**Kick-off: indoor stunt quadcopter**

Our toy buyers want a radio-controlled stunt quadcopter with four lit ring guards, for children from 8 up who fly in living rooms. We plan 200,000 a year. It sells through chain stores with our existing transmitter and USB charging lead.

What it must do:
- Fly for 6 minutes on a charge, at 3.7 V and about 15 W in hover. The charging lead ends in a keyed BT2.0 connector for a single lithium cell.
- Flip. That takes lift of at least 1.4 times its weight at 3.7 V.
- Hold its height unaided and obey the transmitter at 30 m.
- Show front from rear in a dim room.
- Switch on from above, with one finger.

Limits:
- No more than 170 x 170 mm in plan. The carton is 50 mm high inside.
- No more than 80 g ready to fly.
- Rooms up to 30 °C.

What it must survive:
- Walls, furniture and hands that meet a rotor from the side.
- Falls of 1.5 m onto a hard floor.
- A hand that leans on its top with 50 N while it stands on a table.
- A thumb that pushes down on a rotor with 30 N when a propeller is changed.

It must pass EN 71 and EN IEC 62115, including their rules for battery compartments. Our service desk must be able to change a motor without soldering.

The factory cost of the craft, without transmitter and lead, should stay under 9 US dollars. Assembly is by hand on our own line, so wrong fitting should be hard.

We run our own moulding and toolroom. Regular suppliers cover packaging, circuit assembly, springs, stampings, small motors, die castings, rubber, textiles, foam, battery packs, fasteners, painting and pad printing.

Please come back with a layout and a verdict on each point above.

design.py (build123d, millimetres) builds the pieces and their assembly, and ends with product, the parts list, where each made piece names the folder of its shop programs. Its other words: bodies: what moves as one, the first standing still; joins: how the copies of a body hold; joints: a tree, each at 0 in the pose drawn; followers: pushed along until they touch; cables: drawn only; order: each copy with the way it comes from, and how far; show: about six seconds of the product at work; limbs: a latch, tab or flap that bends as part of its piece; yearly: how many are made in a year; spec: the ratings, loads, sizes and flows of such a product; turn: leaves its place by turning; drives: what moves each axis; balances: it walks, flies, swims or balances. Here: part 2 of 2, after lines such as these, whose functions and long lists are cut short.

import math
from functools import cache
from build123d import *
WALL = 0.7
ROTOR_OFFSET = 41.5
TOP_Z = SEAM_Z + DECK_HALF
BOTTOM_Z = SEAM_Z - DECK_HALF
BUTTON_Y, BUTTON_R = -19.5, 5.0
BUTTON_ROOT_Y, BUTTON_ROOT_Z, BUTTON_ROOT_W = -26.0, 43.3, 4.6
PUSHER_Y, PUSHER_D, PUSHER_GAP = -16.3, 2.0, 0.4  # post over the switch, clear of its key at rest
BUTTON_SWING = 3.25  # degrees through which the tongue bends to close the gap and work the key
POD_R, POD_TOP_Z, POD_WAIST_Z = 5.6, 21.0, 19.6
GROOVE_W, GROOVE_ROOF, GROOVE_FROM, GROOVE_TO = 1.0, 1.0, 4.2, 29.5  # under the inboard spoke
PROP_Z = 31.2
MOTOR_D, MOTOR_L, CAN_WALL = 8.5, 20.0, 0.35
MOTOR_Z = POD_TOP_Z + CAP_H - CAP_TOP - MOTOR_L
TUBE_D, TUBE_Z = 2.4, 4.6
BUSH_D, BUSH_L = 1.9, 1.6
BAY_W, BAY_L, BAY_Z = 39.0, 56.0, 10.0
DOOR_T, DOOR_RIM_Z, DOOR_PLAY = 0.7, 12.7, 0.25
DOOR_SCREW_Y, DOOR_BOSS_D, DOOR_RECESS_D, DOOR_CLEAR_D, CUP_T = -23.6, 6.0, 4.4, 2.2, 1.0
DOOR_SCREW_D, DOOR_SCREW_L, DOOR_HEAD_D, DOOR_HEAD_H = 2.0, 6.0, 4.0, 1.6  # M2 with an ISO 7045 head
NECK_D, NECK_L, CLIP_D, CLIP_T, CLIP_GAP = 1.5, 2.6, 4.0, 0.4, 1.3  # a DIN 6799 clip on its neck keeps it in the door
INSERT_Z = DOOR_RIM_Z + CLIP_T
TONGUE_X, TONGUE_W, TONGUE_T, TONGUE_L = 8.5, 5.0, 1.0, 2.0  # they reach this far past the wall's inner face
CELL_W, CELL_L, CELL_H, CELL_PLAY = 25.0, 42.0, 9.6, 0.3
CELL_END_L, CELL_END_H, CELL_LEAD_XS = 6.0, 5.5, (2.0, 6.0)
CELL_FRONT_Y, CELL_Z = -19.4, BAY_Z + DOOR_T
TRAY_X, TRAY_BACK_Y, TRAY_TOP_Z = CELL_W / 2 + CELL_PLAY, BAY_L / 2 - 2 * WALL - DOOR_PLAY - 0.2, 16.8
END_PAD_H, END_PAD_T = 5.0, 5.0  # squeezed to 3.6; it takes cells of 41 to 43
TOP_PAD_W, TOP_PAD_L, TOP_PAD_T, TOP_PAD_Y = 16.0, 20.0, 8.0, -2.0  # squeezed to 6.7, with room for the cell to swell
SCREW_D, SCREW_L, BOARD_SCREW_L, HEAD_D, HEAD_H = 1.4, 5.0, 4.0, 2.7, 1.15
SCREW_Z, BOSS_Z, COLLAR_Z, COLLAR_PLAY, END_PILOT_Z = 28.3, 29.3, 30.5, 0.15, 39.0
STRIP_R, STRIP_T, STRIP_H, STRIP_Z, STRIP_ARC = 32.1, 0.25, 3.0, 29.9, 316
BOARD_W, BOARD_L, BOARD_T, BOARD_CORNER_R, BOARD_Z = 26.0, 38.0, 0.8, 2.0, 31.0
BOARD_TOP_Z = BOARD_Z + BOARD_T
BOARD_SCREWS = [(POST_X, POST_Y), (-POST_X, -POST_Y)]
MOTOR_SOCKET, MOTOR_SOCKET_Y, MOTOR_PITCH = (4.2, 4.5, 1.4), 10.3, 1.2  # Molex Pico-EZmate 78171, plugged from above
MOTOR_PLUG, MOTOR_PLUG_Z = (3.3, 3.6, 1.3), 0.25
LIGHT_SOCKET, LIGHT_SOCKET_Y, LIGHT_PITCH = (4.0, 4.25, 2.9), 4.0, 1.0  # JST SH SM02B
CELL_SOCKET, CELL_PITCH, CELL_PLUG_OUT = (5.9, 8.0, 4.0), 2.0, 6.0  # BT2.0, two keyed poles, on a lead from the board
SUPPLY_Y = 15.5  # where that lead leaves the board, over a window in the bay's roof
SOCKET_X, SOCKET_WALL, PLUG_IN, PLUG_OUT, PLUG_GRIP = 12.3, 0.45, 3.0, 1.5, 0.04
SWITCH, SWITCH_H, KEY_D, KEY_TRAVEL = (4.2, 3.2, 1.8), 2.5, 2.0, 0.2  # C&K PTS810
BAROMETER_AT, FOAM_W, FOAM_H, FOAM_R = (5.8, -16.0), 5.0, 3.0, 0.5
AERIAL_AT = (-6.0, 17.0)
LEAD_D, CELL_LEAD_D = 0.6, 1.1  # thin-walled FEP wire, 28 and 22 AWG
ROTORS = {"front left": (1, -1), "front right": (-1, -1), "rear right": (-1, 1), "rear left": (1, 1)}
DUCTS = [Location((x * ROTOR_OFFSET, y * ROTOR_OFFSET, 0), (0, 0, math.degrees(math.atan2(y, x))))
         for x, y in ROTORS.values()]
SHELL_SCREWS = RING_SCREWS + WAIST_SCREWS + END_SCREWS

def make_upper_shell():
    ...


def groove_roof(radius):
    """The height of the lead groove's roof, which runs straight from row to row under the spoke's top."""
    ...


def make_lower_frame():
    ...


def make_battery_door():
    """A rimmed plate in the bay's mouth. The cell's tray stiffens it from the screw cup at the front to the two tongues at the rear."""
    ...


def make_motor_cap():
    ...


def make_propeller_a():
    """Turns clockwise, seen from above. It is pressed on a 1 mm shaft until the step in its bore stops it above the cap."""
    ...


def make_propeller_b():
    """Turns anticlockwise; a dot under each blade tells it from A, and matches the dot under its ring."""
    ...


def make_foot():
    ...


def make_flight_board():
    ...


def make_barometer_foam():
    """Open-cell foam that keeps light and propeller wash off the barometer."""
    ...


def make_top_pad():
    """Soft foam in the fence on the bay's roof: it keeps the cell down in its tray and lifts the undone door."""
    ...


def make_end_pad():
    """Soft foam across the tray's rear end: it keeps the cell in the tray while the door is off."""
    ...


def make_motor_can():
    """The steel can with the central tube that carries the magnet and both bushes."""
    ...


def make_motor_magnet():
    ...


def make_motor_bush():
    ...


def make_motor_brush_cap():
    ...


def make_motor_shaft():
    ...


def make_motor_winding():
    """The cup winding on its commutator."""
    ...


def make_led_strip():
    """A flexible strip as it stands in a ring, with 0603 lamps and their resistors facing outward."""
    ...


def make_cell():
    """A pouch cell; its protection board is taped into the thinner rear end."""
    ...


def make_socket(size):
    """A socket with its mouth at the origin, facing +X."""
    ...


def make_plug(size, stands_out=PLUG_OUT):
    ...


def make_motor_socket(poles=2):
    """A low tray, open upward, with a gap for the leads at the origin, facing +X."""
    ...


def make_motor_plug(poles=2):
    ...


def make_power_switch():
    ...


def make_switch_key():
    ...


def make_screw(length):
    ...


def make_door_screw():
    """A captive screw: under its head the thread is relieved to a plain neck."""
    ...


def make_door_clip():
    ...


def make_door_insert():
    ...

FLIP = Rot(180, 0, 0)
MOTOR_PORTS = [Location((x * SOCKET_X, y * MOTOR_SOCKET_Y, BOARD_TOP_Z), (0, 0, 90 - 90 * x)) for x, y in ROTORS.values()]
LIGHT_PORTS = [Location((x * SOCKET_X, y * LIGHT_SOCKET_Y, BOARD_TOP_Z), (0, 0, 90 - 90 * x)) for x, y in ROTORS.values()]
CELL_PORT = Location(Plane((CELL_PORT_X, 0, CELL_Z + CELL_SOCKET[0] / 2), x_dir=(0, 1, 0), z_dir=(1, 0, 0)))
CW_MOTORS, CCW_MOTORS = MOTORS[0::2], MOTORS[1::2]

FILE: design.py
def pole(port, pitch, number):
    """Where pole 1 (plus) or 2 (minus) lies at a socket's mouth. The board's pads and the leads both follow it."""
    return port * Pos(0, (number - 1.5) * pitch)


if __name__ == "__main__":
    cap, foot, strip = make_motor_cap(), make_foot(), make_led_strip()
    propeller_a, propeller_b = make_propeller_a(), make_propeller_b()
    can, magnet, bush = make_motor_can(), make_motor_magnet(), make_motor_bush()
    brush_cap, shaft, winding = make_motor_brush_cap(), make_motor_shaft(), make_motor_winding()
    motor_socket, motor_plug = make_motor_socket(), make_motor_plug()
    ccw_socket, ccw_plug = make_motor_socket(3), make_motor_plug(3)
    light_socket, light_plug = make_socket(LIGHT_SOCKET), make_plug(LIGHT_SOCKET)
    shell_screw, board_screw = make_screw(SCREW_L), make_screw(BOARD_SCREW_L)
    assembly = Compound(children=[
        Location() * make_lower_frame(),  # Lower frame-1
        Location() * make_upper_shell(),  # Upper shell-1
        Pos(0, 0, BAY_Z) * make_battery_door(),  # Battery door-1
        *[duct * foot for duct in DUCTS],  # Foot
        *[duct * Pos(0, 0, POD_TOP_Z) * cap for duct in DUCTS],  # Motor cap
        *[duct * Pos(0, 0, PROP_Z) * propeller_a for duct in DUCTS[0::2]],  # Propeller A
        *[duct * Pos(0, 0, PROP_Z) * propeller_b for duct in DUCTS[1::2]],  # Propeller B
        *[motor * can for motor in CW_MOTORS],  # Motor can
        *[motor * Pos(0, 0, TUBE_Z) * magnet for motor in CW_MOTORS],  # Motor magnet
        *[motor * Pos(0, 0, z) * bush for motor in CW_MOTORS for z in (TUBE_Z, MOTOR_L - BUSH_L)],  # Motor bush
        *[motor * brush_cap for motor in CW_MOTORS],  # Motor brush cap
        *[motor * shaft for motor in CW_MOTORS],  # Motor shaft
        *[motor * winding for motor in CW_MOTORS],  # Motor winding
        *[motor * can for motor in CCW_MOTORS],  # CCW motor can
        *[motor * Pos(0, 0, TUBE_Z) * magnet for motor in CCW_MOTORS],  # CCW motor magnet
        *[motor * Pos(0, 0, z) * bush for motor in CCW_MOTORS for z in (TUBE_Z, MOTOR_L - BUSH_L)],  # CCW motor bush
        *[motor * brush_cap for motor in CCW_MOTORS],  # CCW motor brush cap
        *[motor * shaft for motor in CCW_MOTORS],  # CCW motor shaft
        *[motor * winding for motor in CCW_MOTORS],  # CCW motor winding
        *[duct * Pos(0, 0, STRIP_Z) * strip for duct in DUCTS[:2]],  # Blue LED strip
        *[duct * Pos(0, 0, STRIP_Z) * strip for duct in DUCTS[2:]],  # Green LED strip
        Pos(0, 0, BOARD_Z) * make_flight_board(),  # Flight board-1
        Pos(*BAROMETER_AT, BOARD_TOP_Z) * make_barometer_foam(),  # Barometer foam-1
        Pos(0, PUSHER_Y, BOARD_TOP_Z) * make_power_switch(),  # Power switch-1
        Pos(0, PUSHER_Y, BOARD_TOP_Z) * make_switch_key(),  # Switch key-1
        *[port * motor_socket for port in MOTOR_PORTS[0::2]],  # Motor socket
        *[port * motor_plug for port in MOTOR_PORTS[0::2]],  # Motor plug
        *[port * ccw_socket for port in MOTOR_PORTS[1::2]],  # CCW motor socket
        *[port * ccw_plug for port in MOTOR_PORTS[1::2]],  # CCW motor plug
        *[port * light_socket for port in LIGHT_PORTS],  # Light socket
        *[port * light_plug for port in LIGHT_PORTS],  # Light plug
        CELL_PORT * make_socket(CELL_SOCKET),  # Battery socket-1
        CELL_PORT * make_plug(CELL_SOCKET, CELL_PLUG_OUT),  # Battery plug-1
        Pos(0, CELL_FRONT_Y + CELL_L / 2, CELL_Z) * make_cell(),  # Battery-1
        Pos(0, TOP_PAD_Y, BOTTOM_Z - TOP_PAD_T) * make_top_pad(),  # Top pad-1
        Pos(0, TRAY_BACK_Y, CELL_Z + END_PAD_H / 2) * Rot(90, 0, 0) * make_end_pad(),  # End pad-1
        *[place * Pos(0, 0, SCREW_Z) * FLIP * shell_screw for place in SHELL_SCREWS],  # Screw
        Pos(0, DOOR_SCREW_Y, INSERT_Z) * FLIP * make_door_insert(),  # Door insert-1
        Pos(0, DOOR_SCREW_Y, DOOR_RIM_Z - CUP_T) * FLIP * make_door_screw(),  # Door screw-1
        Pos(0, DOOR_SCREW_Y, DOOR_RIM_Z) * make_door_clip(),  # Door clip-1
        *[Pos(x, y, BOARD_TOP_Z) * board_screw for x, y in BOARD_SCREWS],  # Board screw
    ])


def copies(name, count=4):
    return [f"{name}-{n + 1}" for n in range(count)]


def slope(degrees):
    """The heading of a lead that runs inboard and rises at this angle."""
    return -math.cos(math.radians(degrees)), 0, math.sin(math.radians(degrees))


def cable(d, colour, way):
    return {"d": d, "finish": f"{colour} plastic", "through": [["frame", list(at), list(heading)] for at, heading in way]}


def motor_lead(n, number, colour):
    """From under the motor, up the pod's slit, along the spoke's groove and across the neck to its plug; plus lies over minus."""
    (x, y), duct, below = list(ROTORS.values())[n], DUCTS[n], (number - 1) * (LEAD_D + 0.05)
    start, upright = 1 - 2 * (number - 1), MOTOR_D / 2 + LEAD_D / 2 + 0.03 + below
    in_spoke = [(start, MOTOR_Z, -90), ((start + upright) / 2, MOTOR_Z - (upright - start) / 2, 0), (upright, MOTOR_Z, 90), (upright, 16.8, 90),
                *[(radius, groove_roof(radius) - 0.42 - 1.1 * below, rise) for radius, rise in ((6.4 + 0.4 * below, 27), (17, 24), (GROOVE_TO, 21))]]
    way = [((duct * Pos(-radius, 0, z)).position, Vector(slope(rise)).rotate(Axis.Z, duct.orientation.Z)) for radius, z, rise in in_spoke]
    spread = 1 + n % 2  # a CCW motor's plug has an empty pole between its leads
    end = (pole(MOTOR_PORTS[n], spread * MOTOR_PITCH, number) * Pos(-SOCKET_WALL, 0, MOTOR_PLUG_Z + MOTOR_PLUG[2] / 2)).position
    apart = (abs(end.Y) - MOTOR_SOCKET_Y) / spread
    way += [((x * (18.2 - 0.6 * apart), y * 15.5, 32.0 - below), (-0.2 * x, -y, 0.3)), (end + Vector(2 * x, 0), (-x, 0, 0)), (end, (-x, 0, 0))]
    return cable(LEAD_D, colour, way)


def light_lead(n, number, colour):
    """From the strip's end by the waist, across the neck to its plug; plus lies over minus."""
    x, y = list(ROTORS.values())[n]
    out = Vector(-1, -1).normalized().rotate(Axis.Z, 180 - STRIP_ARC / 2 + 1.5)
    pad, z = Vector(ROTOR_OFFSET, ROTOR_OFFSET) + out * (STRIP_R + STRIP_T), STRIP_Z + STRIP_H / 2 + 1.5 - number
    end = (pole(LIGHT_PORTS[n], LIGHT_PITCH, number) * Pos(PLUG_OUT, 0, LIGHT_SOCKET[2] / 2)).position
    return cable(LEAD_D, colour, [
        ((x * pad.X, y * pad.Y, z), (x * out.X, y * out.Y, 0)),
        ((x * 23, end.Y + y * 2.3, z + 1), (-x, -0.45 * y, 0.15)), (end, (-x, 0, 0))])


def cell_lead(number, colour):
    """Up out of the cell's taped end, over the tray's wall and forward to the plug."""
    end = (pole(CELL_PORT, CELL_PITCH, number) * Pos(CELL_PLUG_OUT, 0, CELL_SOCKET[2] / 2)).position
    start = Vector(CELL_LEAD_XS[2 - number], CELL_FRONT_Y + CELL_L - CELL_END_L / 2 + 1.5 * (number - 1), CELL_Z + CELL_END_H)
    top = start.Z + 2.2 + 1.3 * number
    return cable(CELL_LEAD_D, colour, [
        (start, (0, 0, 1)), ((start.X + 5, start.Y, top), (1, 0, 0)), ((end.X, start.Y - 5.5, (top + end.Z) / 2 + 1), (0, -1, -0.8)),
        (end, (0, -1, 0))])


def supply_lead(number, colour):
    """From the board down through the roof, forward along the bay's side and back to the socket: 60 long, so the door comes well clear."""
    end = (pole(CELL_PORT, CELL_PITCH, number) * Pos(-CELL_SOCKET[1], 0, CELL_SOCKET[2] / 2)).position
    start, high = Vector((number - 1.5) * CELL_PITCH, SUPPLY_Y, BOARD_Z), 26.0 - 1.3 * number
    bend = (high - end.Z) / 2
    return cable(CELL_LEAD_D, colour, [
        (start, (0, 0, -1)), ((start.X, start.Y, high + 4), (0, 0, -1)), ((start.X + 4, start.Y + 2.6 - 1.3 * number, high), (1, 0, 0)),
        ((end.X - 5, start.Y, high), (1, 0, 0)), ((end.X, start.Y - 5, high), (0, -1, 0)), ((end.X, end.Y - 2, high), (0, -1, 0)),
        ((end.X, end.Y - 2 - bend, high - bend), (0, 0, -1)), ((end.X, end.Y - 2, end.Z), (0, 1, 0)), (end, (0, 1, 0))])


UP, DOWN = [0, 0, 1], [0, 0, -1]
MOTOR = "brushed coreless motor 8520, 3.7 V 7 W, 0.55 ohm, 48000 rpm unloaded, 1 mm shaft"
HANDS = {"Motor": f"{MOTOR}, clockwise, red plus and blue minus", "CCW motor": f"{MOTOR}, anticlockwise, white plus and black minus"}
MOTOR_PARTS = {"can": ("steel", "nickel", 1.75), "magnet": ("steel", "dark grey paint", 2.1),  # NdFeB
               "bush": ("bronze", "brass", 0.02), "brush cap": ("PA6", "black plastic", 0.1),
               "shaft": ("steel", "stainless steel", 0.16), "winding": ("copper", "copper", 0.75)}
TACT_SWITCH = "tactile switch PTS810, 16 V 50 mA"
WHITE, PALE_GREY, BLUE = "white plastic", "#e0e2e7 plastic", "#0b9be0 plastic"
PROPELLERS = ["Propeller A-1", "Propeller B-1", "Propeller A-2", "Propeller B-2"]
STRIPS = copies("Blue LED strip", 2) + copies("Green LED strip", 2)
UNITS = [(hand, n) for n in (1, 2) for hand in HANDS]
STATORS = [[f"{hand} can-{n}", f"{hand} magnet-{n}", f"{hand} brush cap-{n}", f"{hand} bush-{2 * n - 1}", f"{hand} bush-{2 * n}"]
           for hand, n in UNITS]
ARMATURES = [[f"{hand} shaft-{n}", f"{hand} winding-{n}"] for hand, n in UNITS]
CANS, SHAFTS = [stator[0] for stator in STATORS], [armature[0] for armature in ARMATURES]
SOCKETS = copies("Motor socket", 2) + copies("CCW motor socket", 2) + copies("Light socket")
PLUGS = copies("Motor plug", 2) + copies("CCW motor plug", 2) + copies("Light plug")


def spin(turns):
    return {name: 360 * turns for name in ROTORS}


product = {
    "name": "Neon stunt quadcopter",
    "yearly": 200000,
    "pieces": {
        "Lower frame": {"folder": "lower_frame", "material": "PP", "finish": PALE_GREY},
        "Upper shell": {"folder": "upper_shell", "material": "PP", "finish": WHITE},
        "Battery door": {"folder": "battery_door", "material": "PP", "finish": PALE_GREY},
        "Motor cap": {"folder": "motor_cap", "material": "PP", "finish": PALE_GREY},
        "Propeller A": {"folder": "propeller_a", "material": "PP", "finish": BLUE},
        "Propeller B": {"folder": "propeller_b", "material": "PP", "finish": BLUE},
        "Foot": {"folder": "foot", "material": "silicone", "finish": "black rubber"},
        "Flight board": {"folder": "flight_board", "material": "FR4", "finish": "green plastic"},
        "Barometer foam": {"folder": "barometer_foam", "material": "foam", "finish": "black rubber"},
        "Top pad": {"folder": "top_pad", "material": "foam", "finish": "black rubber"},
        "End pad": {"folder": "end_pad", "material": "foam", "finish": "black rubber"},
        **{f"{hand} {part}": {"bought": motor, "material": material, "finish": finish, "grams": grams}
           for hand, motor in HANDS.items() for part, (material, finish, grams) in MOTOR_PARTS.items()},
        "Blue LED strip": {"bought": "flexible LED strip 3 mm, 8 blue LEDs with resistors, 3.7 V 0.15 W",
                           "material": "PET", "finish": "#3050ff plastic", "grams": 0.4},
        "Green LED strip": {"bought": "flexible LED strip 3 mm, 8 green LEDs with resistors, 3.7 V 0.15 W",
                            "material": "PET", "finish": "#30e030 plastic", "grams": 0.4},
        "Power switch": {"bought": TACT_SWITCH, "material": "PA6", "finish": "stainless steel", "grams": 0.05},
        "Switch key": {"bought": TACT_SWITCH, "material": "PA6", "finish": "black plastic", "grams": 0.01},
        "Motor socket": {"bought": "Molex Pico-EZmate 78171-0002 socket, 3 A", "material": "PA6", "finish": WHITE, "grams": 0.03},
        "Motor plug": {"bought": "Molex Pico-EZmate 78172-0002 plug, 3 A", "material": "PA6", "finish": WHITE, "grams": 0.03},
        "CCW motor socket": {"bought": "Molex Pico-EZmate 78171-0003 socket, 3 A", "material": "PA6", "finish": WHITE, "grams": 0.04},
        "CCW motor plug": {"bought": "Molex Pico-EZmate 78172-0003 plug, 3 A, middle pole empty", "material": "PA6", "finish": WHITE, "grams": 0.04},
        "Light socket": {"bought": "JST SM02B-SRSS socket", "material": "PA6", "finish": WHITE, "grams": 0.05},
        "Light plug": {"bought": "JST SHR-02V plug", "material": "PA6", "finish": WHITE, "grams": 0.03},
        "Battery socket": {"bought": "BT2.0 battery socket, 2 poles, 9 A, 15 A peak", "material": "PA6", "finish": WHITE, "grams": 0.15},
        "Battery plug": {"bought": "BT2.0 battery plug, 2 poles, 9 A, 15 A peak", "material": "PA6", "finish": WHITE, "grams": 0.1},
        "Battery": {"bought": "lithium polymer cell 962540, 3.7 V 600 mAh 25C, with 12 A protection circuit and thermistor",
                    "material": "aluminium", "finish": "aluminium", "grams": 17},
        "Screw": {"bought": "TAPPING 1.4x5"},
        "Board screw": {"bought": "TAPPING 1.4x4"},
        "Door screw": {"bought": "captive pan head screw M2x6, cross recess, neck 1.5", "material": "steel", "finish": "zinc steel",
                       "threads": [{"male": True, "d": DOOR_SCREW_D, "pitch": 0.4, "from": [0, 0, -NECK_L], "to": [0, 0, -DOOR_SCREW_L]}]},
        "Door clip": {"bought": "DIN6799 1.5"},
        "Door insert": {"bought": "INSERT M2x4"},
    },
    "bodies": {"frame": ["Lower frame-1"], "key": ["Switch key-1"],
               **{f"{name} rotor": [*ARMATURES[n], PROPELLERS[n]] for n, name in enumerate(ROTORS)}},
    "joins": [
        *[[foot, "Lower frame-1", "snap"] for foot in copies("Foot")],
        *[[can, "Lower frame-1", "press"] for can in CANS],
        *[[cap, "Lower frame-1", "snap"] for cap in copies("Motor cap")],
        *[[propeller, shaft, "press"] for propeller, shaft in zip(PROPELLERS, SHAFTS)],
        *[[part, "Flight board-1", "solder"] for part in [*SOCKETS, "Power switch-1"]],
        *[[male, female, "press"] for male, female in zip([*PLUGS, "Battery plug-1"], [*SOCKETS, "Battery socket-1"])],
        ["Barometer foam-1", "Flight board-1", "glue"],
        ["Top pad-1", "Lower frame-1", "press"],
        ["Battery socket-1", "Battery door-1", "snap"],
        ["Door insert-1", "Lower frame-1", "press"],  # set hot, so that the boss flows into its knurls
        ["Door clip-1", "Door screw-1", "snap"],
    ],
    # Diagonal rotors turn alike, as the craft needs to steer: front left and rear right clockwise. Each runs one way only.
    "joints": [
        *[{"name": name, "type": "hinge", "on": "frame", "moves": f"{name} rotor",
           "at": [x * ROTOR_OFFSET, y * ROTOR_OFFSET, PROP_Z], "axis": [0, 0, x * y]} for name, (x, y) in ROTORS.items()],
        {"name": "key", "type": "slide", "on": "frame", "moves": "key", "at": [0, PUSHER_Y, BOARD_TOP_Z + SWITCH_H],
         "axis": DOWN, "range": [0, KEY_TRAVEL]},
    ],
    # Only the round tongue inside the keyhole slit bends; the corners of its box are fixed canopy
    "limbs": [{"name": "button", "of": "Upper shell-1", "at": [0, BUTTON_ROOT_Y, BUTTON_ROOT_Z], "axis": [-1, 0, 0], "range": [0, BUTTON_SWING],
               "box": [[-BUTTON_R - 0.3, BUTTON_ROOT_Y, BOARD_TOP_Z + SWITCH_H], [BUTTON_R + 0.3, BUTTON_Y + BUTTON_R + 0.3, TOP_Z + 11]]}],
    "followers": [{"joint": "key", "between": ["Switch key-1", "button"], "toward": -1}],
    # Direct drive, 0.72 mN m an ampere and 0.1 A unloaded: the rated torque takes 1.9 A, up to 30,000 rpm, and the peak 2.9 A.
    # It hovers at 18,400 rpm, 1.04 mN m and 1.5 A, with 1.6 W of heat in each motor, whose can gets 59 K warmer than the air.
    "drives": [{"joint": name, "by": [can, shaft], "rated": 0.0013, "peak": 0.002, "speed": 180000}
               for name, can, shaft in zip(ROTORS, CANS, SHAFTS)],
    "balances": True,
    # Rails: VBAT, 3.7 V from the cell through its protection, the BT2.0 and a 22 AWG pair to J1, 4.4 A in hover and 9 A at most;
    #   +3V0, 30 mA from regulator U5, for controller U1, radio U2, inertial sensor U3 and barometer U4.
    # Motors: low-side MOSFETs Q1 to Q4 (rated for a 3 V gate, pulsed at 48 kHz) with freewheel diodes D1 to D4 (2 A),
    #   sockets J2 to J5 (3 A), 28 AWG pairs through the spokes.
    #   The controller reads each motor's current at its shunt, R13 to R16, and holds it to 2.9 A and the four together to 9 A;
    #   a motor that stays at its limit for 0.3 s is blocked, and all four are cut.
    # Lights: Q5 for the blue pair and Q6 for the green, sockets J6 to J9, 40 mA a strip, pairs across the necks.
    # Pole 1 of every socket is VBAT and takes the plus lead, red or white.
    #   The CCW motors' sockets have three poles: minus is on the third, and the middle one is left unconnected.
    # The button wakes the controller and puts it to sleep; asleep, or on the transmitter's stop key, it holds all gates low.
    "cables": [
        *[motor_lead(n, number, colour) for n in range(4)
          for number, colour in enumerate(("white", "black") if n % 2 else ("red", "blue"), 1)],
        *[light_lead(n, number, colour) for n in range(4) for number, colour in enumerate(("red", "black"), 1)],
        *[lead(number, colour) for lead in (cell_lead, supply_lead) for number, colour in enumerate(("red", "black"), 1)],
        cable(LEAD_D, "grey", [((*AERIAL_AT, BOARD_TOP_Z), UP), ((AERIAL_AT[0], AERIAL_AT[1] + 3, 35), (0, 1, 0)),
                               ((-4, 44, 34), (0, 1, 0))]),  # quarter-wave aerial, free at its far end
    ],
    "order": [
        {"put": ["Lower frame-1"]},
        {"put": ["Door insert-1"], "from": DOWN, "travel": 15},
        {"put": ["Top pad-1"], "from": DOWN, "travel": 25},
        {"put": copies("Foot"), "from": DOWN, "travel": 10},
        # Each motor comes with its plug on. The plug drops through the pod and out of its window, and goes up through the deck's slot;
        #   the leads then snap into the spoke's groove.
        *[{"put": stator + armature, "from": UP, "travel": 30} for stator, armature in zip(STATORS, ARMATURES)],
        {"put": copies("Motor cap"), "from": UP, "travel": 25},
        {"put": STRIPS, "from": UP, "travel": 15},
        {"group": "board", "steps": [
            {"put": ["Flight board-1"]},
            {"put": SOCKETS, "from": UP, "travel": 10},
            {"put": ["Power switch-1", "Switch key-1"], "from": UP, "travel": 10},
            {"put": ["Barometer foam-1"], "from": UP, "travel": 10}]},
        {"put": ["@board"], "from": UP, "travel": 20},  # the battery socket goes ahead through the roof's window, and hangs on its lead
        {"put": copies("Board screw", 2), "from": UP, "travel": 15},
        {"put": copies("Motor plug", 2) + copies("CCW motor plug", 2), "from": UP, "travel": 10},
        *[{"put": [f"Light plug-{n}" for n in ports], "path": [[4 * x, 0, 0], [0, 0, 15]]}
          for x, ports in ((1, (1, 4)), (-1, (2, 3)))],
        {"put": ["Upper shell-1"], "from": UP, "travel": 25},
        {"put": copies("Screw", 12), "from": DOWN, "travel": 35},
        {"put": PROPELLERS, "from": UP, "travel": 20},
        # The cell is laid in the door and plugged in outside the bay. The door is hooked in, and its screw draws it shut.
        #   It comes in tilted by 10 degrees, so that the cell passes under the screw's boss.
        {"group": "door", "steps": [
            {"put": ["Battery door-1"]},
            {"put": ["Door screw-1"], "from": DOWN, "travel": 10},
            {"put": ["Door clip-1"], "from": [-1, 0, 0], "travel": 20},
            {"put": ["End pad-1"], "from": UP, "travel": 10},
            {"put": ["Battery-1"], "from": UP, "travel": 15},
            {"group": "plugs", "steps": [{"put": ["Battery socket-1"]}, {"put": ["Battery plug-1"], "from": [0, 1, 0], "travel": 10}]},
            {"put": ["@plugs"], "from": UP, "travel": 15}]},
        {"put": ["@door"], "turn": {"at": [0, BAY_L / 2 - WALL, DOOR_RIM_Z - TONGUE_T - 0.4], "axis": [1, 0, 0], "angle": 10},
         "path": [[0, -TONGUE_L - 0.3, -0.45], [0, 0, -20]]},
    ],
    "show": [
        {"move": {"button": BUTTON_SWING}, "seconds": 0.4},
        {"move": {"button": 0}, "light": True, "seconds": 0.4},
        {"move": spin(2), "seconds": 1.5},
        {"move": spin(12), "seconds": 3.7, "steady": True},
    ],
    "spec": {"size": [151, 151, 46.5], "grams": 72,
             "volts": 3.7, "watts": 16, "run_hours": 0.1,
             # a hand that leans on the canopy, a rotor's full thrust, and a thumb that presses a hub on its shaft
             "loads": [{"on": "Upper shell-1", "newtons": 50, "way": DOWN, "at": [0, 0, TOP_Z + 10]},
                       {"on": "Propeller A-1", "newtons": 0.32, "way": UP},
                       {"on": "Motor shaft-1", "newtons": 30, "way": DOWN}]},
}
